**Background**

Police and rescue teams need to look into a street, a yard or an upper window before they send people in. They want a small electric coaxial helicopter: two main rotors on one upright axis, with no tail. One person carries it from the car, flies it at close range and can set it down on a roof, where it goes on watching.

**Goals**

- Send live video from a camera that looks anywhere from level to straight down.
- Stay in the air for 24 minutes with the standard camera.
- Watch from a perch for 3 hours on one charge.
- Lift a sensor of up to 150 g in place of the standard camera.
- Hold position in wind up to 8 m/s.
- Touch a wall while level without a main rotor striking it.

**Constraints**

- At most 850 mm across and 500 mm tall, ready to fly, to suit the car's load bay.
- At most 2 kg at take-off, with the 150 g sensor.
- 14.8 V lithium packs, which the users' chargers already serve, changed without tools.
- The standard camera is a 14 mm square module with an M2 hole underneath.
- It must survive a level drop of 0.3 m onto hard ground.
- It works in drizzle and blown grit, but not in a downpour.
- A person standing outside the rotors must be able to make all propellers safe by hand, while camera and radio stay live.
- 40 aircraft a year, at a build cost of no more than 5,000 dollars each.
- The maker is a small precision workshop. It doesn't laminate composites, and tooling must pay for itself at this volume.

---

**What the craft has to lift and survive**

I budget 1.5 kg, but my running sum of the parts is nearer 1.6 kg, so I size for 16 N of lift in hover and 17.4 N with the heavy sensor. Three packs of 1.8 Ah hold 3 x 1.8 x 14.8 = 80 Wh. For 24 minutes the whole craft may draw 80 / 0.4 = 200 W; I plan for 190 W.

A 0.3 m drop brings 4.7 J, or 1.6 J a foot on three feet. If foot and outrigger give 28 mm together, the peak is 2 x 1.6 / 0.028, about 110 N a foot. That load sizes the frame, whose bending must also stay above the rotors' 35 to 45 turns a second.

**A mast that stands still**

The rotors could sit on two nested shafts, as on larger coaxial machines. Radios on top and a camera below would then need slip rings or a third, fixed tube. I let the rotors turn on bearings round a fixed hollow mast instead. Its 10 mm bore carries the leads past both rotor planes. The mast is 7075-T6 tube, 14 mm outside from the lower drive up to the outriggers and stepped at the seats, so that the outrigger hub and both drives land on shoulders.

**Six to one, beside the mast**

Each 500 mm rotor needs about 0.3 N m at 2,100 rpm. That is 2 x 0.3 x 220 = 132 W at the two rotors, which leaves 58 W of the 190 W for losses, steering and electronics. A motor round the mast would have to give the full 0.3 N m, and motor mass grows roughly with torque. A 14-tooth steel pinion on an 84-tooth acetal gear cuts the motor's share to 0.05 N m, which a 55 g outrunner gives. At the 0.55 N m peak it gives 0.092 N m and takes about 15 A, from a 20 A controller. At 2,700 rpm that is 155 W, just over the motor's 150 W, so it is for short bursts.

The peak tooth force is 0.55 / 0.021 = 26 N. Two 15 x 21 x 4 bearings, 32 mm apart, carry it with the lift. Both motors lie inside the body beside the mast, at opposite bearings so that they balance. This keeps the height down.

**Steering without a swashplate**

Climb comes from both rotor speeds and heading from their difference. For pitch and roll, a swashplate would need servos, links and pitch bearings in a turning head. The legs need outriggers anyway, so I hang a 66 mm propeller with its own motor under each, 314 mm out. Half a newton there gives 0.5 x 0.314 = 0.16 N m.

That is little, so the main rotors must not put wind moments into the mast. Each head rocks on two shoulder screws, 11 degrees each way, until it meets a rubber ring. The hinge is skewed by 45 degrees, so a rising blade sheds pitch.

**Blades that can be moulded**

Carbon laminate is out, as the shop doesn't lay it up. Sintered PA12 needs no tool but has under a third of the stiffness of glass-filled nylon. I mould the blades in PA6-GF30 round a 1.6 x 150 mm tungsten rod near the leading edge, which moves the mass forward against flutter. The lower blades have 2 degrees more pitch, because they work in the upper rotor's wake.

A 26.5 g blade with its centre at 140 mm pulls 0.0265 x 0.14 x 283² = 297 N at 2,700 rpm. Over the root's 47.5 mm² beside the bush that is 6.3 MPa. One M3 bolt holds each blade between the head and a 7075-T6 strap, so it can fold.

**Three outriggers that do everything**

Three legs at 120 degrees stand on an uneven roof without rocking. Each outrigger is a 12 x 1 mm 7075-T6 tube, clamped in a socket on a 16 mm thick hub. It carries a pack, a steering propeller, a V leg and a guard post. At 110 N on a foot the socket's spigot sees 110 x 0.301 = 33 N m on 87 mm³, or 380 MPa. 7075-T6 stands about 500 MPa; 6061-T6 would yield.

One pack in the body would have to share the room with mast, motors and boards. Three packs at 149 mm balance each other instead. The price is that all three must be aboard: a missing 166 g pack leaves 0.24 N m, more than the steering can hold. The power board therefore senses each pack ahead of its diode, and a latch there refuses a start until all three are plugged in and the arming plug goes in after them. A pack lost in flight doesn't trip the latch. One lost while the drives are off does, so a pack taken out with the plug still in also stops a start. The price is that a craft whose pack fails on a perch must be fetched.

Feet are 40 mm foam balls, which grip a roof and soften a landing. Bowed 2 mm carbon rods between the posts form the guard, about 90 mm outside the rotor tips at the nearest place.

**Where the money goes**

The cost aim at 40 a year rules out moulds for the housings, fittings and boxes. They are laser-sintered PA12, which needs none and lets one piece carry clamps, ribs and screw bosses. Only the blades and the foam feet get moulds. I estimate the two blade moulds at 200 dollars a craft. Metal is kept mainly for the mast, hubs, drives, heads and tubes, with plain turned and milled shapes. Motors, servo, radios, controllers, bearings and screws are bought.

**Drizzle, heat and leads**

The body is three painted panels with foam strips in the upper seams. The upper rotor hub's flange roofs the opening in the crown. Air enters through louvres whose slats climb inward, and leaves by slots in the bottom, which also drain.

Each pack has its own fuse and ideal diode on the power board. Leads to steering motors, compass and video antenna run inside the outriggers. A printed cup keeps leads off the upper motor's bell.

The arming plug sits at the tip of outrigger 2, about 120 mm outside the rotor tips. Pulling it opens the drive switches only, so camera and radios stay on.

A steering propeller turns about 25 mm inboard of the plug and 48 mm below it, where a bare one could catch a finger. This one runs in a sintered cage, a round wall with ring bars above and below. The widest gap is 5.9 mm, against a fingertip some 10 mm thick, and the bars stand 10 mm off the blades. Three screws free the floor, to reach the propeller. The cage adds 12 g to outrigger 2, where the compass and the video antenna add about 8 g each to the other two.

**Building and mending it**

The hub with its sockets goes on the mast first, then both drive modules from the ends. The board carrier slides on from the side. Each outrigger is built aside, clamped in, and its leads are plugged in while the body is open. Panels, rotors, top module and camera unit follow, then guard and packs.

Two screws free an outrigger once the guard ring is lifted off, the body is open and its leads are unplugged. One bolt frees a blade, but blades are matched in pairs, so a pair is changed together. Packs slide out sideways behind a snap-on lid.

**Check against the brief**

- Width: met, 726 mm of the 850 allowed, over the arming plug and the opposite guard rod. Height: met, 436 mm of 500.
- Mass: met as drawn on the parts sum, about 1.8 kg of 2 kg with the heavy sensor; to be weighed. The larger packs, lower rods and stouter spigots called for below aren't in that sum, which must be done again with them.
- 24 minutes: missed with any useful reserve, and still to be tested. 80 / 190 = 0.42 h, or 25 minutes, but that empties the packs and leaves no reserve; 24 minutes alone take 0.4 x 190 = 76 Wh. The packs must be larger, and their size has to be worked out with the power and drop load that their weight adds, within the 2 kg.
- Perching for 3 hours: met on paper. About 5 W takes 15 Wh and leaves some 20 minutes of flight.
- 150 g sensor: to be tested. I estimate 26 N of lift at 2,700 rpm, against 17.4 N of weight. At the lens face, 13 mm from the tilt axis, it asks 0.019 N m of a servo rated at 0.05. The cradle fits only the 14 mm module, so a larger sensor needs its own housing on the same collar.
- Camera travel: met, level to 90 degrees down. The standard module sits in a 14.4 mm pocket on an M2 screw from below. Live video: a 2.4 GHz transmitter is aboard; picture and range are to be tested.
- Wind of 8 m/s: to be tested. I estimate free teeter to about 10 m/s.
- Wall contact: to be tested. With the craft level, the guard meets a flat wall about 90 mm before the rotors do, but its 2 mm rods are springy and may give that much in a harder bump. A sill or pole below the ring can still reach the lower rotor. A second ring of bowed rods must run from leg to leg at that rotor's height, and come off so that an outrigger can still be freed; what it does to the legs' sway, and whether their thin struts stand a bump on it, has to be worked out.
- 0.3 m drop: not shown. The spigot has a margin of 1.3 at 110 N. With the heavy sensor, and the fall through the 28 mm counted, 17.4 x 0.328 = 5.7 J brings 136 N and 470 MPa. That leaves 1.06, with nothing for the sharp corner at its root. The spigot must be stouter and have a radius there, sized for the larger packs too, and then be drop-tested.
- Packs: met, 14.8 V and changed by hand. The hand goes between the two rotors, so the arming plug comes out first.
- Making safe: to be tested. The arming plug cuts all five propeller motors. The rotors then coast to a stop, as they have no brake, so the hand must come from outside. There the cage's 5.9 mm gaps keep a 10 mm fingertip from the nearest steering propeller; the other two are bare, but turn about 570 mm from the plug. The cage's bars cover about a fifth of the propeller's disc above and again below, and the thrust they cost has to be measured.
- Drizzle and grit: to be tested.
- Cost: not costed. Sintered parts without tooling, bought drives and plain machined shapes serve it. Parts and labour must be priced against the 5,000 dollars before release, and the blade and foot moulds against making those pieces without them.

Other weak spots stay open. The thin struts keep the legs' sway below the working speed of 35 to 45 turns a second, but they yield at an estimated 25 N sideways on a foot. The side load of a drifting touchdown has to be worked out, and the struts sized for it. The rotors pass that sway while they run up, which needs a trial on the ground. The upper motor's bell clears the outrigger hub by only 0.8 mm, so the tolerances between them have to be added up. Blade flutter is estimated to start at 5,600 rpm, and at 4,500 when hot and damp, against a no-load speed of 3,580 at 14.8 V, or about 4,060 on freshly charged packs; a spin test must confirm it.

**Blades within reach, packs and spigots too small**

The model that follows doesn't yet have the lower rods, the larger packs or the stouter spigots. The rods hold up its release because people can be hurt without them, the packs hold it up until 24 minutes leave a reserve, and the spigots until the craft has passed its drop test.

design.py (build123d, millimetres) builds the pieces and their assembly, and ends with product, the parts list, where each made piece names the folder of its shop programs. Its other words: bodies: what moves as one, the first standing still; joins: how the copies of a body hold; joints: a tree, each at 0 in the pose drawn; holds_by: the pair that keeps a setting, or hand, or load; stops: copies that meet at the end of a range; couples: gears, screws, belts and cables; cables: drawn only; order: each copy with the way it comes from, and how far; show: about six seconds of the product at work; yearly: how many are made in a year; spec: the ratings, loads, sizes and flows of such a product; drives: what moves each axis; tools: tool points with their payload; balances: it walks, flies, swims or balances; tolerances: datums, sizes and fits that matter, by piece. Part 1 of 4:

FILE: design.py
"""Coaxial reconnaissance micro helicopter.

Two fixed-pitch teetering rotors turn in opposite senses on a hollow mast that stands still. Three outriggers carry the battery
packs, the steering propellers, the legs and a guard ring. Radios stand on top of the mast, and the camera hangs below.
"""
import math

from build123d import *


# ---------------------------------------------------------------- layout
ARMS = (0, 120, 240)  # bearings of the outriggers
BAYS = (60, 180, 300)  # bearings of the spaces between them
NEAR_ARM = ARMS[2]  # it has the black foot and the video antenna
BODY_Z = 235  # middle of the body, and of the two drive modules
ARM_Z = 272
RING_Z = 340
REACH = 365  # mast to post
VOLTS = 14.8
UPPER_TURN, LOWER_TURN = -62, 32
SLIP = 0.2  # play of a sintered socket on what it takes
LEAD_IN = 0.3
M2_CLEAR, M3_CLEAR = 2.2, 3.2
PILOT_D, CLEAR_D = 1.7, 2.4  # holes for a 2.2 mm thread-forming screw
PIN_D, PIN_HOLE_D, PIN_TIP_R = 2.5, 2.6, 5.2  # M2.5 pin screws: the head seats, and the tip stands in a hole of the mast, short of its bore
PEG_D, PEG_HOLE_D = 3, 3.1  # a peg in a clamp's saddle stands in a hole of its tube
BOND_PLAY = 0.04  # of a turned seat in a reamed bore, for retaining compound

# ---------------------------------------------------------------- mast and outrigger hub
MAST_D, MAST_BORE = 12, 10  # at both ends
MAST_BODY_D, HUB_SEAT_D = 14, 13  # between the drive modules; the steps are shoulders for the hub and the two sleeves
MAST_BOTTOM, MAST_TOP = 118, 398
PORT_Z, PORT_W, PORT_L = 252, 7.6, 20  # the harness enters the mast here
BUSH_WALL, BUSH_PLAY = 0.8, 0.1  # bushes keep the leads off the edges of metal
LINER_D, LINER_BORE, LINER_L = 9.7, 8, 3  # in the mast's two ends
HUB_T, HUB_R, HUB_ARM_W, HUB_FILLET = 16, 40, 13, 15
HUB_SLOT_R, HUB_SLOT_L, HUB_SLOT_W = 17.5, 13, 7.5  # the outriggers' plugs pass here
HUB_PIN_BEARING, HUB_PIN_L = BAYS[0], 5
SPIGOT_D, SPIGOT_L, SPIGOT_LEAD = 10.5, 17, 0.4  # bonded
SPIGOT_PIN, SPIGOT_PIN_D, SPIGOT_HOLE_D = 8, 2, 2.1  # an M2 pin screw clocks each socket
COUPLER, COUPLER_R = (4, 10, 4), 29  # joins the video coax under the hub

# ---------------------------------------------------------------- outrigger
# The rotors turn at 35 to 45 Hz. Hub, sockets and tubes put the frame's bending above that, and the struts put the legs' sway below it.
ARM_D, ARM_WALL, STRUT_WALL, POST_WALL = 12, 1, 0.6, 0.5
SOCKET_D, SOCKET_L, SOCKET_BORE, SOCKET_DEPTH, SOCKET_WAY = 15, 52, ARM_D + 0.1, 25, 7.2
SOCKET_HOLLOW_D, SOCKET_FLOOR = 11, 3  # behind the tube's shoulder
ARM_START, ARM_END = HUB_R + SOCKET_L - SOCKET_DEPTH, REACH - 7
# The socket's mouth is a slit clamp. Opposite the slit, a lock screw's tip stands in the tube's wall and ends short of its bore.
# The two screws free an outrigger for repair, once its leads are unplugged in the body
PINCH_L, PINCH_T, PINCH_EAR, PINCH_Y, PINCH_SEAT, PINCH_SEAT_D, PINCH_CLEAR_D = 8, 16, 11.5, 8.5, 3, 4.8, 2.7
SLIT_W, SLIT_RUN, SLIT_FLOOR, SLIT_SAW_D = 1, 10, 3, 25
LOCK_X, LOCK_PAD = HUB_R + SOCKET_L - PINCH_L / 2, ARM_D / 2 + 3.2
FITTING_D = ARM_D + 3
KNEE_X, KNEE_L, TIP_SLEEVE, TIP_NOSE = 224, 18, 20, 6.5
TIP_WINDOW_X, TIP_WINDOW_D, TIP_WAY_D = -2.5, 6.2, 8  # the compass lead and the coax leave here, plugs and all
ARMING_ARM, ARMING_D, ARMING_L, ARMING_PIN_D, ARMING_PIN_L = ARMS[1], 7, 9, 5, 6  # the stop, outside the rotors and the guard ring
STRUT_D, STRUT_BOSS_D, STRUT_ROOT_D, STRUT_START, STRUT_BOSS_L = 4.5, 7.8, 11, 10, 25
INNER_LEAN, INNER_L = 25, 263
OUTER_LEAN, OUTER_L = 4.5, 239
FOOT_X, FOOT_Z, FOOT_D = 341, 20, 40
CORE_X, CORE_L, CORE_W, CORE_FLOOR = -1.3, 21.5, 8, 1.5  # from the ball's middle
POST_D, POST_START, POST_L, POST_BOSS_D, POST_SEAT, POST_CAP_L = 6, 7, 58, 8.6, 10, 11
POST_MITRE = 30  # the post's foot is cut aslant, which clocks it in its socket
POST_SCREW_DROP, POST_LUG_R = 7, 8  # a screw in each cap stands in a hole of its post, so the guard ring lifts off whole
GUARD_D, GUARD_R, GUARD_GAP, FERRULE_D, FERRULE_L = 2, 392, 2, 6.4, 15  # straight carbon rods, bowed and bonded 13 deep in the ferrules
EPOXY_HOLE_D, EPOXY_HOLE_R = 1.5, 7  # under each ferrule: it is filled here until epoxy shows at the mouth
GUARD_CHORD = REACH * math.sqrt(3)
GUARD_SPAN = 2 * math.degrees(math.asin(GUARD_CHORD / 2 / GUARD_R))  # from post to post
GUARD_SWEEP = GUARD_SPAN - 2 * math.degrees(GUARD_GAP / GUARD_R)
GUARD_CENTRE = REACH / 2 - GUARD_R * math.cos(math.radians(GUARD_SPAN / 2))
CLAMP_L, CLAMP_W, CLAMP_SCREW_Y, CLAMP_GAP, CLAMP_EAR, CLAMP_WALL, SADDLE_H = 8, 22.4, 8.5, 0.3, 4.4, 1.5, ARM_D / 2 + 0.6
BOX_X, BOX_L, BOX_W, BOX_H, BOX_WALL = 149, 110.5, 21.8, 46, 1.5
BOX_CLAMPS = (-43, 43)
BOX_MID = -SADDLE_H - BOX_H / 2 + 0.2  # below the tube's axis
LID_T, LID_BORDER, LATCH_W, LATCH_L, LATCH_T, LATCH_DROP, LATCH_PLAY = 3.2, 5, 14, 18.5, 1.9, 6, 0.35
LATCH_TIP, LATCH_FLARE = 4.5, 3  # the tip stands off the wall, for a fingertip
GUIDE_W, GUIDE_H, GUIDE_L, GUIDE_LEAD, GUIDE_PLAY = 2.4, 2.2, 11, 3, 0.25  # ribs lead each latch onto its barb
GRIP_W, GRIP_DEPTH = 28, 12  # finger and thumb take the pack through a notch in the top and the bottom wall
BARB, BARB_START, BARB_RAMP, BARB_L, BARB_W = 1.2, 12, 2.4, 3, 8
PACK, PACK_SHIFT = (107, 20, 42.4), BOX_WALL / 2
PLUG_W, PLUG_H, PLUG_L, PLUG_IN, PLUG_Z = 10.2, 5.2, 20, 7, 257  # XT30
PLUG_GRIP = 0.04
PACK_NOSE = (12, 6.8)  # the pack's socket stands proud, so the pack goes in one way only
POWER_WIRE_D = 2.3  # 18 AWG in silicone
STEER_X, STEER_DROP, PYLON_D, STEER_PLATE_T = 314, 13, 15.6, 2.5
STEER_MOTOR_D, STEER_MOTOR_L, STEER_SHAFT_D, STEER_SHAFT_OUT, STEER_PCD = 14, 13, 2, 7, 9
PROP_SHAFT_GAP, PROP_SHAFT_L, PROP_PILOT_D, PROP_PILOT_L = 0.5, 19.5, 4, 2
PROP_COLLAR_D, PROP_SHANK_D, PROP_TAPER, PROP_SET_Z = 8, 6, (6.5, 9.5), -3.2
PROP_THREAD_L, PROP_DRILL_L, PROP_SHAFT_BORE, PROP_SHAFT_DRILL = 7, 8, STEER_SHAFT_D + 0.02, 1.9
PROP_D, PROP_HUB_H, PROP_TURNS = 66, 4, (55, 60, 130)
# The steering propeller beside the arming plug turns in a cage. Its gaps are under 6 mm wide, and its bars stand 10 mm off the blades
CAGE_TOP, CAGE_FLOOR, CAGE_BAR_T, CAGE_WAY_D = -34, -61, 2, 17.8  # heights from the tube's axis; the motor goes in through the way
CAGE_RINGS, CAGE_EYE_R = ((37, 36), (30.2, 29.2), (23.4, 22.4), (16.6, 15.6), (9.9, 8.7)), 3  # outside, inside; the first is the wall
CAGE_LEGS, CAGE_LEG_R, CAGE_LEG_W = (45, 135, 225, 315), (6.5, 12), 3
CAGE_SCREWS, CAGE_SCREW_R, CAGE_BOSS_D = (90, 210, 330), 39, 5.4
STEER_LEAD_X, ARM_HOLE_D, BUSH_BORE, BUSH_SLIT = STEER_X + 14.5, 7, 3.4, 2.2  # the steering motor's lead and plug enter the tube here
COMPASS_Z, COMPASS_X, COMPASS_W, COMPASS_H, COMPASS_WALL = 311, (-35, 7), 18, 16, 1.2
COMPASS_BOARD, COMPASS_BOARD_X, COMPASS_BOARD_Z = (27, 15, 1), -19.8, 6
COMPASS_HOLES = ((-10, 0), (4, 4))  # on the board
COMPASS_PLUG, COMPASS_LEAD_Z, COMPASS_POST_D, COMPASS_COLLAR = (10, -2.6), COMPASS_BOARD_Z + 2.6, 5, 6
COMPASS_SLOT, COMPASS_PIN_HOLE_D = ((-4.4, 1.8), (-7.8, -4.6)), 2.25  # way for the plug, and the hole in the post that clocks the case
DISC_X, DISC_Z, DISC_D, DISC_T, DISC_HOLE_D, WHIP_D, WHIP_L = 335, 85, 62, 0.5, 7, 5, 31
HOLDER_T, HOLDER_W, HOLDER_SLEEVE = 2, 11, 7

# ---------------------------------------------------------------- drive module, from the motor's face outward
MODULE_OFFSET = 56  # body's middle to the motor's face
MODULE, PINION_TEETH, GEAR_TEETH, SHIFT, BACKLASH = 0.5, 14, 84, 0.3, 0.05
CENTRES = MODULE * (PINION_TEETH + GEAR_TEETH) / 2
RATIO = GEAR_TEETH / PINION_TEETH
MOTOR_D, MOTOR_L, MOTOR_BASE, MOTOR_SHAFT_D, MOTOR_SHAFT_OUT = 27.8, 26, 6, 3.17, 15
MOTOR_CROSS = (19, 16)
MOTOR_HOLES = [place for side in (-1, 1) for place in ((side * MOTOR_CROSS[0] / 2, 0), (0, side * MOTOR_CROSS[1] / 2))]
KEY_HOLE_D, KEY_HOLE_R = 2.8, CENTRES - MOTOR_CROSS[0] / 2  # a key reaches the innermost motor screw through flanges and gear, once the buffer is lifted
PLATE_T, PLATE_BOSS_T, PLATE_BOSS_R, PLATE_END_R, PLATE_STEP_X, PINION_CLEAR_D = 3, 5, 12, 14, 11, 9
PLATE_PIN_Z, PLATE_PIN_L, PLATE_PIN_BEARING = PLATE_BOSS_T / 2, 6, 120  # from the motor's bearing; the upper one is between two outriggers, where a driver reaches it
# A cup under the upper plate's two ears keeps all leads off the bell, and two combs on it hold the motor's own three.
CUP_GAP, CUP_WALL, CUP_BACK, CUP_VENTS, CUP_VENT = 1.5, 1, 5.5, 6, (8, 3.5)  # it is open toward the outrigger hub, which shuts that side
EAR_Y, EAR_R, EAR_FILLET, CUP_BOSS_D, CUP_BOSS_L = 18.2, 3.2, 3.5, 5.4, 13
COMB_R, COMB_BEARINGS, COMB_SPAN, COMB_T, COMB_THROAT = 39.5, (25, 30, 35), (31, 41.8), 2, 1.6  # from the mast; each lead is pressed in through a throat
BEARING_BORE, BEARING_D, BEARING_W = 15, 21, 4  # 6702
BEARING_Z = (11, 43)
BEARING_LIP_D, BEARING_SHOULDER_D = 19.4, 16.8
BEARING_SEAT_D, BEARING_RELIEF = BEARING_D - 0.014, 0.5  # within N7, at its easy end: the thin outer rings turn under a load that stands still
SLEEVE_SEAT_D, SLEEVE_L = 14.97, 51
WAVE_T, CLIP_T, CLIP_GROOVE_D, CLIP_GROOVE_W = 1.5, 1, 14.3, 1.1  # DIN 471, 15 mm
CLIP_Z = BEARING_Z[1] + BEARING_W + WAVE_T
GEAR_Z, GEAR_W, GEAR_SCREW_R, GEAR_SCREWS = 8, 6, 15.5, 4
PINION_Z, PINION_W, PINION_BORE = 7.5, 7, 3.145
ROTOR_HUB_D, FLANGE_D, FLANGE_T = 25, 36, 3
HUB_WAY_D, HUB_WEB = 16, 7  # the wall is thick where the teeter screws go in
FLANGE_Z = GEAR_Z + GEAR_W
WAIST_D, SLINGER_Z, SLINGER_T = 22, 29.9, 1.5  # a second flange roofs the shell's opening, throws rain off, and carries the teeter's buffer
ROTOR_PLANE = 42

# ---------------------------------------------------------------- rotor head and blades
# Each head rocks on two shoulder screws, so the rotor flaps freely in wind to 10 m/s and puts no moment into the mast
TEETER_D, TEETER_L, TEETER_THREAD, TEETER_THREAD_L, TEETER_PLAY = 4, 6, 3, 4, 0.1
DELTA_3 = 45  # the hinge is skewed, so that a rising blade sheds pitch and the rotor flaps less
TEETER_SEAT_R, TEETER_SEAT_D = 12, 4.2
TEETER_BUSH, BLADE_BUSH = (5.5, TEETER_D, 4), (4.5, 3, 4)  # outside, inside, length
HEAD_D, HEAD_OVAL, HEAD_BORE, HEAD_FILLET = 33, 4, 28, 3.5
HEAD_PAD_R, HEAD_PAD_PLACE = TEETER_SEAT_R + TEETER_L - TEETER_PLAY, 0.03  # both pads are held close, so the screws' heads never pinch them
HEAD_BOTTOM, HEAD_TOP = -5.5, 2  # from the blades' plane
TEETER_Z = (HEAD_BOTTOM + HEAD_TOP) / 2
TEETER = 11  # each way, until the head lands on a rubber buffer; up to 14, with the rubber squeezed to half, nothing else meets
BUFFER_Z, BUFFER_T, BUFFER_D, BUFFER_BORE = SLINGER_Z + SLINGER_T, 2, 34, 23.6  # it is stretched into a groove of the hub
BUFFER_GROOVE_D, BUFFER_GROOVE_W = 24, 2.15
STRAP_T, STRAP_D, STRAP_BORE = 2.5, HEAD_D, HEAD_BORE  # it lies on the two roots alone, so the bolts squeeze them whatever their thickness
BOLT_R, BOLT_HOLE_D, ROOT_W, ROOT_T, SHOULDER_R = 28, 3.1, 14, 5, 20
FOLD = math.floor(180 - math.degrees(math.atan2(ROOT_W / 2, BOLT_R - SHOULDER_R)) * 2)  # the root meets the head's shoulder
BUTT_L = ROOT_W / 2 - 0.3  # bolt to the flat on a blade's butt, where a wide gate packs the solid root
ROTOR_R = 250  # the lower tips clear the legs at full teeter
# distance from the bolt, chord, thickness, pitch, share of the chord ahead of the bolt, squareness
BLADE_ROWS = [(11, ROOT_W, ROOT_T, 0, 0.5, 1), (22, 17, 4.9, 6, 0.46, 0.65), (38, 28, 4.4, 15.5, 0.37, 0.2), (58, 38, 3.9, 18.5, 0.32, 0),
              (85, 42, 3.7, 17, 0.3, 0), (120, 42, 3.5, 14.5, 0.3, 0), (150, 42, 3.4, 13, 0.3, 0), (180, 41, 3.4, 11.5, 0.3, 0),
              (206, 38, 3.4, 10.5, 0.3, 0), (ROTOR_R - BOLT_R, 30, 2.4, 10, 0.26, 0)]
# A thick nose and a thin tail keep a blade's mass forward: share of the chord, and of the thickness between the two lands
BLADE_FORM, BLADE_LAND = [(0, 0), (0.03, 0.66), (0.08, 0.94), (0.16, 0.99), (0.3, 0.66), (0.45, 0.27), (0.6, 0.11), (0.8, 0.05), (1, 0)], 0.7
# A tungsten rod is moulded into each nose, against flutter. Solid plastic closes its outer end, and takes its pull
WEIGHT_D, WEIGHT_L, WEIGHT_SHARE, WEIGHT_ROWS = 1.6, 150, 0.09, (BLADE_ROWS[3], BLADE_ROWS[-2])  # at this share of the chord in these two rows
WEIGHT_PINS, WEIGHT_PIN_D, WEIGHT_PIN_PITCH = 5, 1.2, 35  # pairs of the mould's pins hold it, the first at its inner end; epoxy fills their holes flush
LOWER_PITCH = 2  # more pitch in the upper rotor's wake, so that the torques balance: 16 N at 2100 rpm, 26 N at 2700
UPPER_BLADE, LOWER_BLADE = (1, 0), (-1, LOWER_PITCH)  # each kind's hand, and its added pitch
PROP_ROWS = [(3, 4, 1.6, 25, 0.5, 0.5), (10, 9, 1.3, 26, 0.42, 0), (18, 10, 1.1, 18, 0.4, 0), (26, 8.5, 1, 13, 0.4, 0), (PROP_D / 2, 4, 0.9, 10, 0.35, 0)]
BLADE_EDGE, CAMBER = 0.9, 0.03

# ---------------------------------------------------------------- body
EGG_ROWS = [(53, 0), (51.9, 20), (48.9, 37), (43.4, 55), (35.6, 70), (26, 79.5), (12, 85)]  # radius, height from the middle; the hubs' flanges cap both ends
# three like panels meet at the outriggers, and each comes off sideways with four screws
SHELL_WALL, RIM_WALL, RIM_W, SEAM_GAP, SHELL_OPENING_D = 1, 1.8, 2.5, 0.4, WAIST_D + 3
SEAL_T, SEAL_GAP, SEAL_Z = 1, 0.65, ARM_Z + SOCKET_D / 2 - BODY_Z  # closed-cell foam shuts each seam above its outrigger
SHELL_END_Z, SPINE_W, SPINE_L = 70, 14, 80  # the wall is as thick as the rims at both ends, and on a spine through the screws
SHELL_SCREW_Z, SHELL_PAD_R, SHELL_PAD_D, SHELL_SEAT_R, SHELL_SEAT_D = (219, 257), 48, 8, 50, 4.4
TIE_Z, TIE_R, TIE_T, TIE_H, TIE_BOSS_D, TIE_BOSS_L, TIE_PAD_D, TIE_SEAT_R = 65, 34, 2.5, 4, 5.4, 4, 7, 36.5  # a ring ties the panels together near each end
GROMMET_R, GROMMET_HOLE_D, GROMMET_GRIP, GROMMET_D = 50.6, 7, 2, 9
# The crown is shut. Air goes in through louvres in the flanks, whose slats climb inward past the top of their openings and so shed rain and grit
LOUVRE_R, LOUVRE_Z, LOUVRE_LEAN, LOUVRE_SPAN = 51.3, 24, 10, (16, 42)  # the lowest sill, the skin's lean there, and the bearings to each side of a panel's middle
LOUVRES, LOUVRE_PITCH, LOUVRE_H, SLAT_SLOPE, SLAT_L, LOUVRE_FRAME = 2, 5, 3.6, 35, 7, 1.5
VENTS, VENT_W, VENT_R = 18, 2.6, (18, 33)  # in the bottom: the lower rotor draws the air out, and water drains

# ---------------------------------------------------------------- boards and their carrier
BOARD_T, BOARD_SLOT, STACK = 1.6, MAST_BODY_D + 1, 30.5  # boards and carrier are open toward outrigger 1, and slide off the mast as one
POWER_Z, POWER_D = 209, 87
FLIGHT_Z, FLIGHT_D, DAMPER_T, DAMPER_HOLE_D = 232, 62, 1.6, 4.5
POWER_TOP, FLIGHT_TOP = POWER_Z + BOARD_T, FLIGHT_Z + BOARD_T
STACK_POSTS = [(x * STACK / 2, y * STACK / 2) for x in (-1, 1) for y in (-1, 1)]
DECK_Z, DECK_T, DECK_D, CARRIER_POST_D = 223, 1.6, 50, 7.5
SLEEVE_BELOW, SPOKE_W, RIB_W, RIB_H = 7, 4, 2.5, 7
M2_INSERT_D, M3_INSERT_D, INSERT_DEPTH = 3, 4, 6
LEG_R, LEG_T = 40, 2
STANDOFF_D, MAST_CLAMP_Z, MAST_CLAMP_Y = 6.5, DECK_Z + RIB_H - CLAMP_L / 2, 9.2
ESC_T, ESC_W, ESC_L, ESC_Z = 5.5, 16, 25, 227
LEAD_NOTCH, NOTCH_W, NOTCH_FLOOR = (41.5, 325), 9, 39.8  # radius and bearing at which the lower motor's leads pass the power board
PACK_RISER_R, PACK_PLUGS = 37, ((35, -13.5), (37, -2), (37, 4))  # at each outrigger: outward, sideways
DRIVE_PLUG = (33, -17)  # in each bay: outward, sideways
XT30_PITCH = 5
POWER_PLUGS = {"link": (36, 209), "arming": (36, 99), "lamp": (36, 82)}  # radius, bearing
FLIGHT_PLUG_R = 26.5
FLIGHT_PLUGS = {"compass": 29, "steering": 68, "video": 90, "satellite": 112, "radio": 150, "upper": 172, "link": 198,
                "servo": 248, "camera": 270, "ranger": 292, "lower": 333}

# ---------------------------------------------------------------- top module
POD_Z, POD_H, POD_R, POD_BACK_R, POD_SPREAD, POD_ROUND, POD_EDGE, POD_WALL = 382, 68, 53, 17, 35, 17, 4, 1
POD_SCREWS, POD_PAD_R = (-15, 15), 51.2
TOP_DECK_Z, TOP_DECK_T, CAP_D, CAP_H, CAP_ROUND, CAP_WALL = 416.5, 2, 44, 19, 11, 1.1
CAP_SCREW_Z, CAP_LUG_R = 5, CAP_D / 2 - CAP_WALL - SLIP
POD_PIN_Z, POD_SET_Z, POD_BOSS_R = 353, 391, PIN_TIP_R + 6
FIN_Y, FIN_T, FIN_WINDOW, BACK_PLATE_W = -4.5, 2, 32, 22
RADIO_X, RADIO_W, RADIO_L, CAN_L, RADIO_HOLES = 32, 24, 50, 37, (-22, 22)
PATCH, PATCH_H, PATCH_FEED, PATCH_BEARING = 18, 7, (7, 2), BAYS[0]
LAMP_BEARING, LAMP_Z, LAMP_R, LAMP_BODY = 240, 409, 15, (8, 8, 5)  # it is lit while the drives are live

# ---------------------------------------------------------------- lower unit, from its top face
UNIT_Z, UNIT_L, UNIT_W, UNIT_H, UNIT_ROUND, UNIT_WALL, UNIT_ROOF, UNIT_CAP_T = MAST_BOTTOM, 52, 34, 30, 6, 1.3, 2.5, 1.5
UNIT_SLOT, UNIT_WEB, UNIT_BROW = (-16.5, 4.5), 1.5, 8
UNIT_SKIRT = 25.5  # the wall behind the camera ends square, before the rounded corner thins it
UNIT_SCREWS = ((-12.5, -4.5), (12.5, -4.5))
COLLAR_D, COLLAR_H, COLLAR_SCREW_R, COLLAR_PIN_Z = 22, 9.5, 8.5, 5.5  # a slit clamp, with the pinch screw across from the pin screw that clocks it
TILT_X, TILT_Y, TILT_Z = -6.8, -6, -20
CAMERA, CAMERA_L, LENS_D, LENS_L = 14, 12, 10, 7
CRADLE_X, CRADLE_WALL, CRADLE_WEB = (-9.4, 11), 1.6, 8.5  # from the camera's middle
SERVO_Y, SERVO_T, SERVO_H, SERVO_TAB_X, SERVO_TAB_T = (-4.2, 15.8), 8.4, 17.5, 4.5, 1.2
SERVO_HOLES, SPLINE_D = (-6.6, 18.2), 4
HORN_D, HORN_W, HORN_L, HORN_FLOOR = 6.4, 3.6, 7, 0.6
CRADLE_POCKET, SERVO_X = CAMERA + 2 * SLIP, UNIT_SLOT[1] + UNIT_WEB
SPLINE_END = TILT_X + CRADLE_WEB + HORN_FLOOR - SERVO_X
PIVOT_D, PIVOT_L, PIVOT_OUT = 3, 6, 2.2
UNIT_LEAD_Z, UNIT_LEAD_D = -7.5, 5
RANGER, RANGER_X = (6.4, 18, 4.5), -22

FOOTED = (Align.CENTER, Align.CENTER, Align.MIN)
X, Y, Z = Vector(1, 0, 0), Vector(0, 1, 0), Vector(0, 0, 1)


# ================================================================ features
def way(bearing):
    return X.rotate(Axis.Z, bearing)


def polar(bearing, out, side=0, z=0):
    """The point that lies so far out on a bearing, and so far to the left of it."""
    return Vector(out, side, z).rotate(Axis.Z, bearing)


def peg(at, along, d, length, mode=Mode.ADD):
    with Locations(Plane(at, z_dir=along)):
        Cylinder(d / 2, length, align=FOOTED, mode=mode)


def bore(at, along, d, depth):
    peg(at, along, d, depth, Mode.SUBTRACT)


def drilled(at, along, d, depth):
    """A blind hole with the point of a 118 degree drill."""
    bore(at, along, d, depth)
    with Locations(Plane(Vector(at) + along * depth, z_dir=along)):
        Cone(d / 2, 0, d / 2 / math.tan(math.radians(59)), align=FOOTED, mode=Mode.SUBTRACT)


def mouth(at, along, d, size=LEAD_IN):
    """The lead-in chamfer of a hole that starts at this place."""
    with Locations(Plane(at, z_dir=along)):
        Cone(d / 2 + size, d / 2, size, align=FOOTED, mode=Mode.SUBTRACT)


def socket_for(at, along, d, depth):
    """A sintered socket for a tube or rod of diameter d, with its lead-in."""
    bore(at, along, d + SLIP, depth)
    mouth(at, along, d + SLIP)


def block(x, y, z, mode=Mode.ADD):
    """A box between two values on each axis."""
    with Locations((min(x), min(y), min(z))):
        Box(abs(x[1] - x[0]), abs(y[1] - y[0]), abs(z[1] - z[0]), align=Align.MIN, mode=mode)


def both(size):
    return (-size / 2, size / 2)


def broken(*corners):
    """An outline of (radius, z) from corners; a third number chamfers that corner."""
    points = []
    for k, (r, z, *size) in enumerate(corners):
        if not size:
            points.append((r, z))
            continue
        for other in (corners[k - 1], corners[(k + 1) % len(corners)]):
            step = size[0] / math.hypot(other[0] - r, other[1] - z)
            points.append((round(r + (other[0] - r) * step, 4), round(z + (other[1] - z) * step, 4)))
    return points


def section(points):
    """The half section of a turned piece."""
    with BuildSketch(Plane.XZ) as sketch:
        with BuildLine():
            Polyline(*points, close=True)
        make_face()
    return sketch.sketch


def ring(outside, inside, height):
    with BuildPart() as part:
        Cylinder(outside / 2, height, align=FOOTED)
        Hole(inside / 2)
    return part.part


def gear_outline(teeth, shift):
    """Involute teeth of 20 degrees, the first on +x."""
    angle, pitch_r = math.radians(20), MODULE * teeth / 2
    base_r, tip_r, root_r = pitch_r * math.cos(angle), pitch_r + MODULE * (1 + shift), pitch_r - MODULE * (1.25 - shift)
    thickness = MODULE * (math.pi / 2 + 2 * shift * math.tan(angle)) - BACKLASH

    def flank(r, side, tooth):
        roll = math.acos(min(base_r / r, 1))
        turn = 2 * math.pi * tooth / teeth + side * (thickness / 2 / pitch_r + math.tan(angle) - angle - math.tan(roll) + roll)
        return (r * math.cos(turn), r * math.sin(turn))

    low_r = max(base_r, root_r)
    radii = (low_r, (low_r + tip_r) / 2, tip_r)
    edges = []
    for k in range(teeth):
        edges += [Edge.make_three_point_arc(*(flank(r, side, k) for r in radii)) for side in (-1, 1)]
        edges += [Edge.make_line(flank(tip_r, -1, k), flank(tip_r, 1, k)), Edge.make_line(flank(root_r, 1, k), flank(root_r, -1, k + 1))]
        if low_r > root_r:
            edges += [Edge.make_line(flank(root_r, side, k), flank(low_r, side, k)) for side in (-1, 1)]
    return Face(Wire(edges))


def aerofoil(x, chord, thickness, pitch, ahead, square, hand=1):
    """A propeller blade's section across x. Its leading edge is toward +y, or toward -y for the other hand."""
    def point(s, side):
        naca = 10 * (0.2969 * math.sqrt(s) - 0.126 * s - 0.3516 * s ** 2 + 0.2843 * s ** 3 - 0.1036 * s ** 4)
        half = (BLADE_EDGE + (thickness - BLADE_EDGE) * (square + (1 - square) * naca)) / 2
        p = Vector(x, chord * (ahead - s), side * half + 4 * CAMBER * chord * (1 - square) * (s * (1 - s) - 0.15)).rotate(Axis.X, pitch)
        return Vector(p.X, hand * p.Y, p.Z)

    stations = (0, 0.03, 0.1, 0.2, 0.35, 0.55, 0.78, 1)
    back, belly = ([point(s, side) for s in stations] for side in (1, -1))
    return Face(Wire([Edge.make_spline(back, parameters=list(stations)), Edge.make_line(back[-1], belly[-1]),
                      Edge.make_spline(belly[::-1], parameters=[1 - s for s in stations[::-1]]), Edge.make_line(belly[0], back[0])]))


# ================================================================ mast and hub
UPPER_MOTOR_BEARING, LOWER_MOTOR_BEARING = 180, 0  # opposite, so that they balance
MAST_PINS = [  # height, bearing
    (UNIT_Z + COLLAR_PIN_Z, 0), (BODY_Z - MODULE_OFFSET - PLATE_PIN_Z, LOWER_MOTOR_BEARING - PLATE_PIN_BEARING), (ARM_Z, HUB_PIN_BEARING),
    (BODY_Z + MODULE_OFFSET + PLATE_PIN_Z, UPPER_MOTOR_BEARING + PLATE_PIN_BEARING), (POD_PIN_Z, ARMS[0])]
MAST_PEG_BEARING = 180  # for the board carrier
MAST_END_R, MAST_SEAT_R = (MAST_D - BOND_PLAY) / 2, (HUB_SEAT_D - BOND_PLAY) / 2
MAST_L = MAST_TOP - MAST_BOTTOM
LOWER_STEP, HUB_STEP, UPPER_STEP = (z - MAST_BOTTOM for z in (BODY_Z - MODULE_OFFSET, ARM_Z - HUB_T / 2, BODY_Z + MODULE_OFFSET))
MAST_PROFILE = broken(
    (MAST_BORE / 2, 0, LEAD_IN), (MAST_END_R, 0, LEAD_IN), (MAST_END_R, LOWER_STEP), (MAST_BODY_D / 2, LOWER_STEP), (MAST_BODY_D / 2, HUB_STEP),
    (MAST_SEAT_R, HUB_STEP), (MAST_SEAT_R, UPPER_STEP), (MAST_END_R, UPPER_STEP), (MAST_END_R, MAST_L, LEAD_IN), (MAST_BORE / 2, MAST_L, LEAD_IN))
HUB_PIN_R = PIN_TIP_R + HUB_PIN_L


def make_mast():
    with BuildPart() as part:
        revolve(section(MAST_PROFILE))
        with BuildSketch(Plane.XZ):
            with Locations((0, PORT_Z - MAST_BOTTOM)):
                SlotOverall(PORT_L, PORT_W, rotation=90)
        extrude(amount=MAST_D, both=True, mode=Mode.SUBTRACT)
        for z, bearing in MAST_PINS:
            bore((0, 0, z - MAST_BOTTOM), way(bearing), PIN_HOLE_D, MAST_D)
        bore(Z * (MAST_CLAMP_Z - MAST_BOTTOM), way(MAST_PEG_BEARING), PEG_HOLE_D, MAST_D)
    return part.part


def slot_outline(plane, length, width, grow):
    with BuildSketch(plane) as sketch:
        SlotOverall(length + 2 * grow, width + 2 * grow)
    return sketch.sketch


def make_port_bush():
    """Its origin is on the mast's axis, and it looks toward +y."""
    plane = Plane((0, 0, 0), x_dir=Z, z_dir=Y)
    with BuildPart() as part:
        extrude(slot_outline(plane, PORT_L, PORT_W, 0.9), amount=MAST_BODY_D / 2 + 1)
        bore(-Z * PORT_L, Z, MAST_BODY_D, 2 * PORT_L)
        extrude(slot_outline(plane.offset(3.4), PORT_L, PORT_W, -BUSH_PLAY), amount=4.5)
        extrude(slot_outline(plane, PORT_L, PORT_W, -BUSH_PLAY - BUSH_WALL), amount=MAST_D, mode=Mode.SUBTRACT)
    return part.part


def make_hub_bush():
    with BuildPart() as part:
        extrude(slot_outline(Plane.XY, HUB_SLOT_L, HUB_SLOT_W, 0.8), amount=-1)
        extrude(slot_outline(Plane.XY, HUB_SLOT_L, HUB_SLOT_W, -BUSH_PLAY), amount=1.6)
        extrude(slot_outline(Plane.XY, HUB_SLOT_L, HUB_SLOT_W, -BUSH_PLAY - BUSH_WALL), amount=3, both=True, mode=Mode.SUBTRACT)
    return part.part


def hub_outline():
    with BuildSketch() as sketch:
        with PolarLocations(0, len(ARMS)):
            Rectangle(HUB_R, HUB_ARM_W, align=(Align.MIN, Align.CENTER))
        fillet(sketch.vertices().filter_by(lambda v: math.hypot(v.X, v.Y) < HUB_ARM_W), HUB_FILLET)
        with PolarLocations(0, 1, HUB_PIN_BEARING):
            Rectangle(HUB_PIN_R, HUB_PIN_R, align=(Align.MIN, Align.CENTER))  # seat of the pin screw
    return sketch.sketch


def make_outrigger_hub():
    with BuildPart() as part:
        extrude(hub_outline(), amount=HUB_T / 2, both=True)
        Hole(HUB_SEAT_D / 2)
        mouth(Z * HUB_T / 2, -Z, HUB_SEAT_D)
        mouth(-Z * HUB_T / 2, Z, HUB_SEAT_D)
        with BuildSketch():
            with PolarLocations(HUB_SLOT_R, len(ARMS)):
                SlotOverall(HUB_SLOT_L, HUB_SLOT_W)  # the outriggers' leads come up here
        extrude(amount=HUB_T, both=True, mode=Mode.SUBTRACT)
        for arm in ARMS:
            drilled(polar(arm, HUB_R), -way(arm), SPIGOT_D, SPIGOT_L + 1)
            mouth(polar(arm, HUB_R), -way(arm), SPIGOT_D)
            bore(polar(arm, HUB_R - SPIGOT_PIN), Z, SPIGOT_PIN_D, HUB_T)
        bore((0, 0, 0), way(HUB_PIN_BEARING), PIN_D, HUB_R)
    return part.part


# ================================================================ outrigger
SPIGOT_R = (SPIGOT_D - BOND_PLAY) / 2
SOCKET_PROFILE = broken(
    (SOCKET_WAY / 2, -SPIGOT_L), (SPIGOT_R, -SPIGOT_L, SPIGOT_LEAD), (SPIGOT_R, 0), (SOCKET_D / 2, 0), (SOCKET_D / 2, SOCKET_L),
    (SOCKET_BORE / 2, SOCKET_L, LEAD_IN), (SOCKET_BORE / 2, SOCKET_L - SOCKET_DEPTH), (SOCKET_HOLLOW_D / 2, SOCKET_L - SOCKET_DEPTH),
    (SOCKET_HOLLOW_D / 2, SOCKET_FLOOR), (SOCKET_WAY / 2, SOCKET_FLOOR))
PINCH_Z = LOCK_X - HUB_R
INNER_WAY, OUTER_WAY = (-Z).rotate(Axis.Y, -INNER_LEAN), (-Z).rotate(Axis.Y, OUTER_LEAN)
STRUTS = ((Vector(KNEE_X, 0, ARM_Z), INNER_WAY, INNER_L), (Vector(REACH, 0, ARM_Z), OUTER_WAY, OUTER_L))  # top, way, length
POST_HOLE_Z = COMPASS_Z - COMPASS_COLLAR / 2 - ARM_Z - POST_START
ARM_PEGS = (BOX_X + BOX_CLAMPS[1], STEER_X)
POST_SCREW_Z = RING_Z - POST_SCREW_DROP - ARM_Z - POST_START


def strut_at(strut, z):
    top, along, _ = strut
    return top + along * ((z - top.Z) / along.Z)


def pinch_outline():
    with BuildSketch() as sketch:
        with Locations((0, (PINCH_EAR - LOCK_PAD) / 2)):
            SlotOverall(PINCH_EAR + LOCK_PAD, PINCH_T, rotation=90)
    return sketch.sketch


def make_socket():
    """Its -x side is the top."""
    with BuildPart() as part:
        extrude(Pos(0, 0, SOCKET_L - PINCH_L) * pinch_outline(), amount=PINCH_L)
        bore((0, 0, 0), Z, SOCKET_BORE + 2 * LEAD_IN, SOCKET_L)
        revolve(section(SOCKET_PROFILE))
        with BuildSketch(Plane.YZ):
            with Locations((SLIT_FLOOR + SLIT_SAW_D / 2, SOCKET_L)):
                SlotCenterToCenter(2 * SLIT_RUN, SLIT_SAW_D, rotation=90)
        extrude(amount=SLIT_W / 2, both=True, mode=Mode.SUBTRACT)
        bore((0, PINCH_Y, PINCH_Z), X, PIN_D, PINCH_T)
        bore((0, PINCH_Y, PINCH_Z), -X, PINCH_CLEAR_D, PINCH_T)
        bore((-PINCH_SEAT, PINCH_Y, PINCH_Z), -X, PINCH_SEAT_D, PINCH_T)
        bore(Z * PINCH_Z, -Y, PIN_D, PINCH_T)
        bore(-Z * SPIGOT_PIN, -X, SPIGOT_HOLE_D, SPIGOT_D)
    return part.part


def make_arm_tube():
    with BuildPart() as part:
        with BuildSketch(Plane.YZ):
            Circle(ARM_D / 2)
            Circle(ARM_D / 2 - ARM_WALL, mode=Mode.SUBTRACT)
        extrude(amount=ARM_END - ARM_START)
        bore(X * (LOCK_X - ARM_START), -Y, PIN_HOLE_D, ARM_D)
        bore(X * (STEER_LEAD_X - ARM_START), -Z, ARM_HOLE_D, ARM_D)
        for x in ARM_PEGS:
            bore(X * (x - ARM_START), -Z, PEG_HOLE_D, ARM_D)
    return part.part


def make_lead_bush():
    """Its origin is on the axis of the tube whose hole it lines. It is slit, and goes over the lead after the plug has passed."""
    with BuildPart() as part:
        peg((0, 0, 0), -Z, ARM_HOLE_D + 2, ARM_D / 2 + 1)
        bore(-X * ARM_D, X, ARM_D, 2 * ARM_D)
        peg(-Z * (ARM_D / 2 - 1.4), -Z, ARM_HOLE_D - 2 * BUSH_PLAY, 2)
        Hole(BUSH_BORE / 2)
        block((0, ARM_D), both(BUSH_SLIT), (-ARM_D, 0), Mode.SUBTRACT)
    return part.part


def make_inner_strut():
    return ring(STRUT_D, STRUT_D - 2 * STRUT_WALL, INNER_L)


def make_outer_strut():
    return ring(STRUT_D, STRUT_D - 2 * STRUT_WALL, OUTER_L)


def mitred(d, length):
    """A rod whose lower end is cut aslant through the origin."""
    with BuildPart() as part:
        peg(-Z * d, Z, d, length + d)
        split(bisect_by=Plane((0, 0, 0), z_dir=Z.rotate(Axis.Y, -POST_MITRE)))
    return part.part


def make_post():
    with BuildPart() as part:
        add(mitred(POST_D, POST_L))
        Hole(POST_D / 2 - POST_WALL)
        bore(Z * POST_HOLE_Z, Y, COMPASS_PIN_HOLE_D, POST_D)
        bore(Z * POST_SCREW_Z, -X, CLEAR_D, POST_D)
    return part.part


def strut_boss(along):
    with Locations(Plane((0, 0, 0), z_dir=along)):
        Cone(STRUT_ROOT_D / 2, STRUT_BOSS_D / 2, STRUT_BOSS_L, align=FOOTED)


def strut_socket(along):
    socket_for(along * STRUT_BOSS_L, -along, STRUT_D, STRUT_BOSS_L - STRUT_START)


def make_knee():
    with BuildPart() as part:
        peg(-X * KNEE_L / 2, X, FITTING_D, KNEE_L)
        strut_boss(INNER_WAY)
        for side in (X, -X):
            socket_for(side * KNEE_L / 2, -side, ARM_D, KNEE_L / 2)
        strut_socket(INNER_WAY)
    return part.part


def tip_fitting_body():
    sleeve, post_boss = TIP_SLEEVE, POST_START + POST_SEAT
    with BuildPart() as part:
        peg(-X * sleeve, X, FITTING_D, sleeve + TIP_NOSE)
        fillet(part.edges().sort_by(Axis.X)[-1], 2)
        peg((0, 0, 0), Z, POST_BOSS_D, post_boss)
        strut_boss(OUTER_WAY)
        socket_for(-X * sleeve, X, ARM_D, sleeve + ARM_END - REACH)
        add(Pos(0, 0, POST_START) * mitred(POST_D + SLIP, post_boss), mode=Mode.SUBTRACT)
        mouth(Z * post_boss, -Z, POST_D + SLIP)
        strut_socket(OUTER_WAY)
    return part.part


def make_tip_fitting():
    with BuildPart() as part:
        add(tip_fitting_body())
        bore(X * (TIP_WINDOW_X + TIP_WINDOW_D / 2 + 1), -X, TIP_WAY_D, TIP_SLEEVE)
        bore(X * TIP_WINDOW_X, -Y, TIP_WINDOW_D, FITTING_D)
    return part.part


def make_arming_fitting():
    """The tip fitting whose nose takes the arming socket."""
    with BuildPart() as part:
        add(tip_fitting_body())
        socket_for(X * TIP_NOSE, -X, ARMING_D, TIP_SLEEVE)
    return part.part


def core_outline():
    with BuildSketch(Plane.XY.offset(CORE_FLOOR)) as sketch:
        with Locations((CORE_X, 0)):
            SlotOverall(CORE_L, CORE_W)
    return sketch.sketch


def make_foot():
    """A ball of foam rubber, which grips a roof and damps a landing."""
    with BuildPart() as part:
        Sphere(FOOT_D / 2, rotation=(90, 0, -90))
        extrude(core_outline(), amount=FOOT_D, mode=Mode.SUBTRACT)
    return part.part


def make_foot_core():
    """Joins a leg's two struts inside the ball."""
    with BuildPart() as part:
        Sphere(FOOT_D / 2, rotation=(90, 0, -90))
        extrude(core_outline(), amount=FOOT_D, mode=Mode.INTERSECT)
        for top, along, length in STRUTS:
            bore(top + along * (STRUT_START + length) - Vector(FOOT_X, 0, FOOT_Z), -along, STRUT_D + SLIP, FOOT_D)
    return part.part


def make_post_cap():
    kink = 60 - GUARD_SPAN / 2 + math.degrees(FERRULE_L / 2 / GUARD_R)
    seat, boss = RING_Z - ARM_Z - POST_START - POST_L, POST_CAP_L
    with BuildPart() as part:
        peg(-Z * boss, Z, POST_BOSS_D, boss + FERRULE_D / 2 + 1)
        fillet(part.edges().sort_by(Axis.Z)[-1], 0.8)
        peg(-Z * POST_SCREW_DROP, -X, 5.4, POST_LUG_R)
        bore(-Z * POST_SCREW_DROP, -X, PILOT_D, POST_LUG_R)
        for side in (-1, 1):
            peg((0, 0, 0), way(side * (90 + kink)), FERRULE_D, FERRULE_L)
        for side in (-1, 1):
            along = way(side * (90 + kink))
            socket_for(along * FERRULE_L, -along, GUARD_D, FERRULE_L - GUARD_GAP + 0.5)
            bore(along * EPOXY_HOLE_R, -Z, EPOXY_HOLE_D, FERRULE_D)
        socket_for(-Z * boss, Z, POST_D, boss - seat)
    return part.part


def make_guard_rod():
    with BuildPart() as part:
        with BuildSketch(Plane.XZ):
            with Locations((GUARD_R, 0)):
                Circle(GUARD_D / 2)
        revolve(revolution_arc=GUARD_SWEEP)
    return part.part


def saddle(x):
    """The lower half of a clamp on the tube."""
    block((x - CLAMP_L / 2, x + CLAMP_L / 2), both(CLAMP_W), (-SADDLE_H, -CLAMP_GAP))


def saddle_holes(x):
    bore((x - 10, 0, 0), X, ARM_D, 20)
    for y in (-CLAMP_SCREW_Y, CLAMP_SCREW_Y):
        bore((x, y, 0), -Z, PILOT_D, SADDLE_H + 2)


def saddle_peg(x):
    peg((x, 0, -ARM_D / 2 - SLIP), Z, PEG_D, ARM_WALL + SLIP)


def clamp_cap(d, screw_y):
    with BuildPart() as part:
        with BuildSketch(Plane.YZ):
            Circle(d / 2 + CLAMP_WALL)
            Rectangle(CLAMP_W, 2 * (CLAMP_GAP + CLAMP_EAR))
            Circle(d / 2, mode=Mode.SUBTRACT)
            with Locations((0, CLAMP_GAP)):
                Rectangle(CLAMP_W, d, align=(Align.CENTER, Align.MIN), mode=Mode.INTERSECT)
        extrude(amount=CLAMP_L / 2, both=True)
        with Locations((0, -screw_y), (0, screw_y)):
            Hole(CLEAR_D / 2)
    return part.part


def make_clamp_cap():
    return clamp_cap(ARM_D, CLAMP_SCREW_Y)


def make_mast_clamp():
    return clamp_cap(MAST_BODY_D, MAST_CLAMP_Y)


BOX_BACK, BOX_FRONT = BOX_W / 2, -BOX_W / 2
LATCH_Z = BOX_MID - LATCH_DROP
BARB_Y = BOX_FRONT + BARB_START

def make_battery_box():
    with BuildPart() as part:
        with BuildSketch(Plane.XZ):
            with Locations((0, BOX_MID)):
                RectangleRounded(BOX_L, BOX_H, 2.5)
        extrude(amount=BOX_W / 2, both=True)
        with BuildSketch(Plane.XZ.offset(BOX_WALL - BOX_BACK)):
            with Locations((0, BOX_MID)):
                RectangleRounded(BOX_L - 2 * BOX_WALL, BOX_H - 2 * BOX_WALL, 1.3)
        extrude(amount=BOX_W, mode=Mode.SUBTRACT)
        for x in BOX_CLAMPS:
            saddle(x)
            saddle_holes(x)
        saddle_peg(BOX_CLAMPS[1])
        with BuildSketch():
            with Locations((0, BOX_FRONT)):
                SlotOverall(GRIP_W, 2 * GRIP_DEPTH)
        extrude(amount=BOX_MID - BOX_H, mode=Mode.SUBTRACT)
        for side in (-1, 1):  # barbs for the lid
            with BuildSketch(Plane.XY.offset(LATCH_Z)):
                with BuildLine():
                    Polyline((side * BOX_L / 2, BARB_Y), (side * (BOX_L / 2 + BARB), BARB_Y + BARB_RAMP), (side * (BOX_L / 2 + BARB), BARB_Y + BARB_L),
                             (side * BOX_L / 2, BARB_Y + BARB_L), close=True)
                make_face()
            extrude(amount=BARB_W / 2, both=True)
            with BuildSketch(Plane.YZ.offset(side * BOX_L / 2)):
                for up in (-1, 1):
                    near, far = (LATCH_Z + up * (LATCH_W / 2 + GUIDE_PLAY + width) for width in (0, GUIDE_W))
                    with BuildLine():
                        Polyline((BOX_FRONT, far), (BOX_FRONT, far - up * 0.8), (BOX_FRONT + GUIDE_LEAD, near), (BOX_FRONT + GUIDE_L, near), (BOX_FRONT + GUIDE_L, far), close=True)
                    make_face()
            extrude(amount=GUIDE_H, dir=X * side)
        with Locations(Z * (PLUG_Z - ARM_Z)):  # the pack's socket slides along this slot
            block((-BOX_L / 2, -BOX_L / 2 + BOX_WALL), (BOX_FRONT, PACK_NOSE[0] / 2 + 0.3), both(PACK_NOSE[1] + 0.8), Mode.SUBTRACT)
    return part.part


def make_battery_lid():
    """An open frame with a latch at each end."""
    with BuildPart() as part:
        with BuildSketch(Plane.XZ):
            RectangleRounded(BOX_L + 2 * SLIP, BOX_H - 0.6, 2.5)
            RectangleRounded(BOX_L - 2 * LID_BORDER, BOX_H - 2 * LID_BORDER, 3, mode=Mode.SUBTRACT)
        extrude(amount=LID_T)
        for side in (-1, 1):
            inside, outside = side * (BOX_L / 2 + SLIP), side * (BOX_L / 2 + SLIP + LATCH_T)
            flare = side * LATCH_FLARE
            with BuildSketch(Plane.XY.offset(-LATCH_DROP)):
                with BuildLine():
                    Polyline((inside, -LID_T), (outside, -LID_T), (outside, LATCH_L - 1), (outside + flare, LATCH_L + LATCH_TIP - 1),
                             (outside + flare, LATCH_L + LATCH_TIP), (inside + flare, LATCH_L + LATCH_TIP), (inside, LATCH_L), close=True)
                make_face()
            extrude(amount=LATCH_W / 2, both=True)
            with Locations(-Z * LATCH_DROP):
                block((inside, outside), (BARB_START - LATCH_PLAY, BARB_START + BARB_L + LATCH_PLAY), both(BARB_W + 2 * LATCH_PLAY), Mode.SUBTRACT)
    return part.part


def make_steering_mount():
    with BuildPart() as part:
        saddle(0)
        peg(-Z * STEER_DROP, Z, PYLON_D, STEER_DROP - 3)
        saddle_holes(0)
        saddle_peg(0)
        for x in both(STEER_PCD):
            bore((x, 0, 0), -Z, 4.3, STEER_DROP - STEER_PLATE_T)
            bore((x, 0, 0), -Z, M2_CLEAR, STEER_DROP)
        bore(-Z * STEER_DROP, Z, 4, 1.2)  # room for the end of the motor's shaft
    return part.part


def cage_outline():
    """Ring bars on eight spokes."""
    with BuildSketch() as sketch:
        for outside, inside in CAGE_RINGS:
            Circle(outside)
            Circle(inside, mode=Mode.SUBTRACT)
        Circle(CAGE_EYE_R)
        for turn in (0, 45, 90, 135):
            Rectangle(sum(CAGE_RINGS[0]), 1, rotation=turn)
    return sketch.sketch


def make_caged_mount():
    """The steering mount beside the arming plug, with the cage's upper bars and wall."""
    outside, inside = CAGE_RINGS[0]
    with BuildPart() as part:
        add(make_steering_mount())
        extrude(Pos(0, 0, CAGE_TOP) * cage_outline(), amount=CAGE_BAR_T, dir=-Z)
        for bearing in CAGE_LEGS:
            with Locations(Rot(0, 0, bearing)):
                block(CAGE_LEG_R, both(CAGE_LEG_W), (CAGE_TOP - CAGE_BAR_T, 5 - STEER_DROP))
        bore(-Z * STEER_DROP, -Z, CAGE_WAY_D, 2 * CAGE_BAR_T - STEER_DROP - CAGE_TOP)
        add(Pos(0, 0, CAGE_FLOOR) * ring(2 * outside, 2 * inside, CAGE_TOP - CAGE_BAR_T - CAGE_FLOOR))
        for bearing in CAGE_SCREWS:
            peg(polar(bearing, CAGE_SCREW_R, 0, CAGE_FLOOR), Z, CAGE_BOSS_D, 7)
            bore(polar(bearing, CAGE_SCREW_R, 0, CAGE_FLOOR), Z, PILOT_D, 5.5)
    return part.part


def make_cage_floor():
    with BuildPart() as part:
        extrude(cage_outline(), amount=CAGE_BAR_T, dir=-Z)
        for bearing in CAGE_SCREWS:
            peg(polar(bearing, CAGE_SCREW_R), -Z, CAGE_BOSS_D, CAGE_BAR_T)
            bore(polar(bearing, CAGE_SCREW_R), -Z, CLEAR_D, CAGE_BAR_T)
    return part.part


PROP_SHAFT_PROFILE = broken(
    (0, 0), (PROP_COLLAR_D / 2, 0, LEAD_IN), (PROP_COLLAR_D / 2, -PROP_TAPER[0]), (PROP_SHANK_D / 2, -PROP_TAPER[1]), (PROP_SHANK_D / 2, -PROP_SHAFT_L),
    (PROP_PILOT_D / 2, -PROP_SHAFT_L), (PROP_PILOT_D / 2, -PROP_SHAFT_L - PROP_PILOT_L, LEAD_IN), (0, -PROP_SHAFT_L - PROP_PILOT_L))


def make_propeller_shaft():
    with BuildPart() as part:
        revolve(section(PROP_SHAFT_PROFILE))
        bore((0, 0, 0), -Z, PROP_SHAFT_BORE, STEER_SHAFT_OUT)
        drilled((0, 0, 0), -Z, PROP_SHAFT_DRILL, STEER_SHAFT_OUT + 0.6)
        bore(-Z * (PROP_SHAFT_L + PROP_PILOT_L), Z, 2, PROP_THREAD_L)
        drilled(-Z * (PROP_SHAFT_L + PROP_PILOT_L), Z, 1.6, PROP_DRILL_L)
        bore((-PROP_COLLAR_D, 0, PROP_SET_Z), X, 2, 2 * PROP_COLLAR_D)  # two set screws face each other, for balance
    return part.part


COMPASS_POSTS = [(COMPASS_BOARD_X + x, y) for x, y in COMPASS_HOLES]


def compass_outline(inset=0):
    with BuildSketch() as sketch:
        with Locations((sum(COMPASS_X) / 2, 0)):
            RectangleRounded(COMPASS_X[1] - COMPASS_X[0] - 2 * inset, COMPASS_W - 2 * inset, 3 - inset)
    return sketch.sketch


def make_compass_case():
    with BuildPart() as part:
        extrude(compass_outline(), amount=COMPASS_H)
        extrude(Pos(0, 0, COMPASS_WALL) * compass_outline(COMPASS_WALL), amount=COMPASS_H, mode=Mode.SUBTRACT)
        peg(-Z * COMPASS_COLLAR, Z, POST_BOSS_D + 1, COMPASS_H + COMPASS_COLLAR)
        for x, y in COMPASS_POSTS:
            peg((x, y, 0), Z, COMPASS_POST_D, COMPASS_BOARD_Z)
            bore((x, y, 0), Z, PILOT_D, COMPASS_BOARD_Z)
        peg(-Z * COMPASS_COLLAR / 2, Y, 5.4, POST_LUG_R)
        bore(-Z * COMPASS_COLLAR / 2, Y, PILOT_D, POST_LUG_R)
        socket_for(-Z * COMPASS_COLLAR, Z, POST_D, COMPASS_H + COMPASS_COLLAR)
        block(*COMPASS_SLOT, (-COMPASS_COLLAR, COMPASS_H), Mode.SUBTRACT)
        block((-POST_BOSS_D, -POST_D / 2 - 1), (-6, 2), (COMPASS_BOARD_Z, COMPASS_LEAD_Z + 2.5), Mode.SUBTRACT)  # room for the plug
    return part.part


def make_compass_lid():
    drop = COMPASS_H - COMPASS_BOARD_Z - COMPASS_BOARD[2]
    with BuildPart() as part:
        extrude(compass_outline(), amount=COMPASS_WALL)
        for x, y in COMPASS_POSTS:
            peg((x, y, 0), -Z, COMPASS_POST_D, drop)
            bore((x, y, -drop), Z, CLEAR_D, COMPASS_H)
        Hole((POST_D + 2 * SLIP) / 2)
    return part.part


def make_compass_board():
    with BuildPart() as part:
        with BuildSketch():
            RectangleRounded(*COMPASS_BOARD[:2], 2)
            with Locations(*COMPASS_HOLES):
                Circle(CLEAR_D / 2, mode=Mode.SUBTRACT)
        extrude(amount=COMPASS_BOARD[2])
    return part.part


DISC_HOLES = [strut_at(strut, DISC_Z).X - DISC_X for strut in STRUTS]


def make_antenna_holder():
    seats = [(strut_at(strut, DISC_Z) - Vector(DISC_X, 0, DISC_Z), -strut[1]) for strut in STRUTS]
    with BuildPart() as part:
        with BuildSketch():
            with Locations((sum(DISC_HOLES) / 2, 0)):
                SlotCenterToCenter(DISC_HOLES[1] - DISC_HOLES[0], HOLDER_W)
        extrude(amount=HOLDER_T)
        for at, up in seats:
            peg(at - up * 2, up, STRUT_BOSS_D, HOLDER_SLEEVE + 2)
        split(bisect_by=Plane.XY)
        for at, up in seats:
            socket_for(at + up * HOLDER_SLEEVE, -up, STRUT_D, 2 * HOLDER_SLEEVE)
        Hole((WHIP_D + SLIP) / 2)
    return part.part


def make_antenna_disc():
    with BuildPart() as part:
        with BuildSketch():
            Circle(DISC_D / 2)
            Circle((WHIP_D + SLIP) / 2, mode=Mode.SUBTRACT)
            with Locations(*((x, 0) for x in DISC_HOLES)):
                Circle(DISC_HOLE_D / 2, mode=Mode.SUBTRACT)
        extrude(amount=DISC_T)
    return part.part


# ================================================================ drive module
SEAT_R = BEARING_BORE / 2 - 0.005  # g6
GEAR_PILOT_R = ROTOR_HUB_D / 2 - 0.02
SLEEVE_PROFILE = broken(
    (MAST_D / 2, 0, LEAD_IN), (SLEEVE_SEAT_D / 2, 0, LEAD_IN), (SLEEVE_SEAT_D / 2, PLATE_BOSS_T), (BEARING_SHOULDER_D / 2, PLATE_BOSS_T),
    (BEARING_SHOULDER_D / 2, BEARING_Z[0]), (SEAT_R, BEARING_Z[0]), (SEAT_R, SLEEVE_L, LEAD_IN), (MAST_D / 2, SLEEVE_L, LEAD_IN))
HUB_END, INNER_SHOULDER, WEB_END = BEARING_Z[1] + BEARING_W, BEARING_Z[0] + BEARING_W, BEARING_Z[1] - BEARING_RELIEF
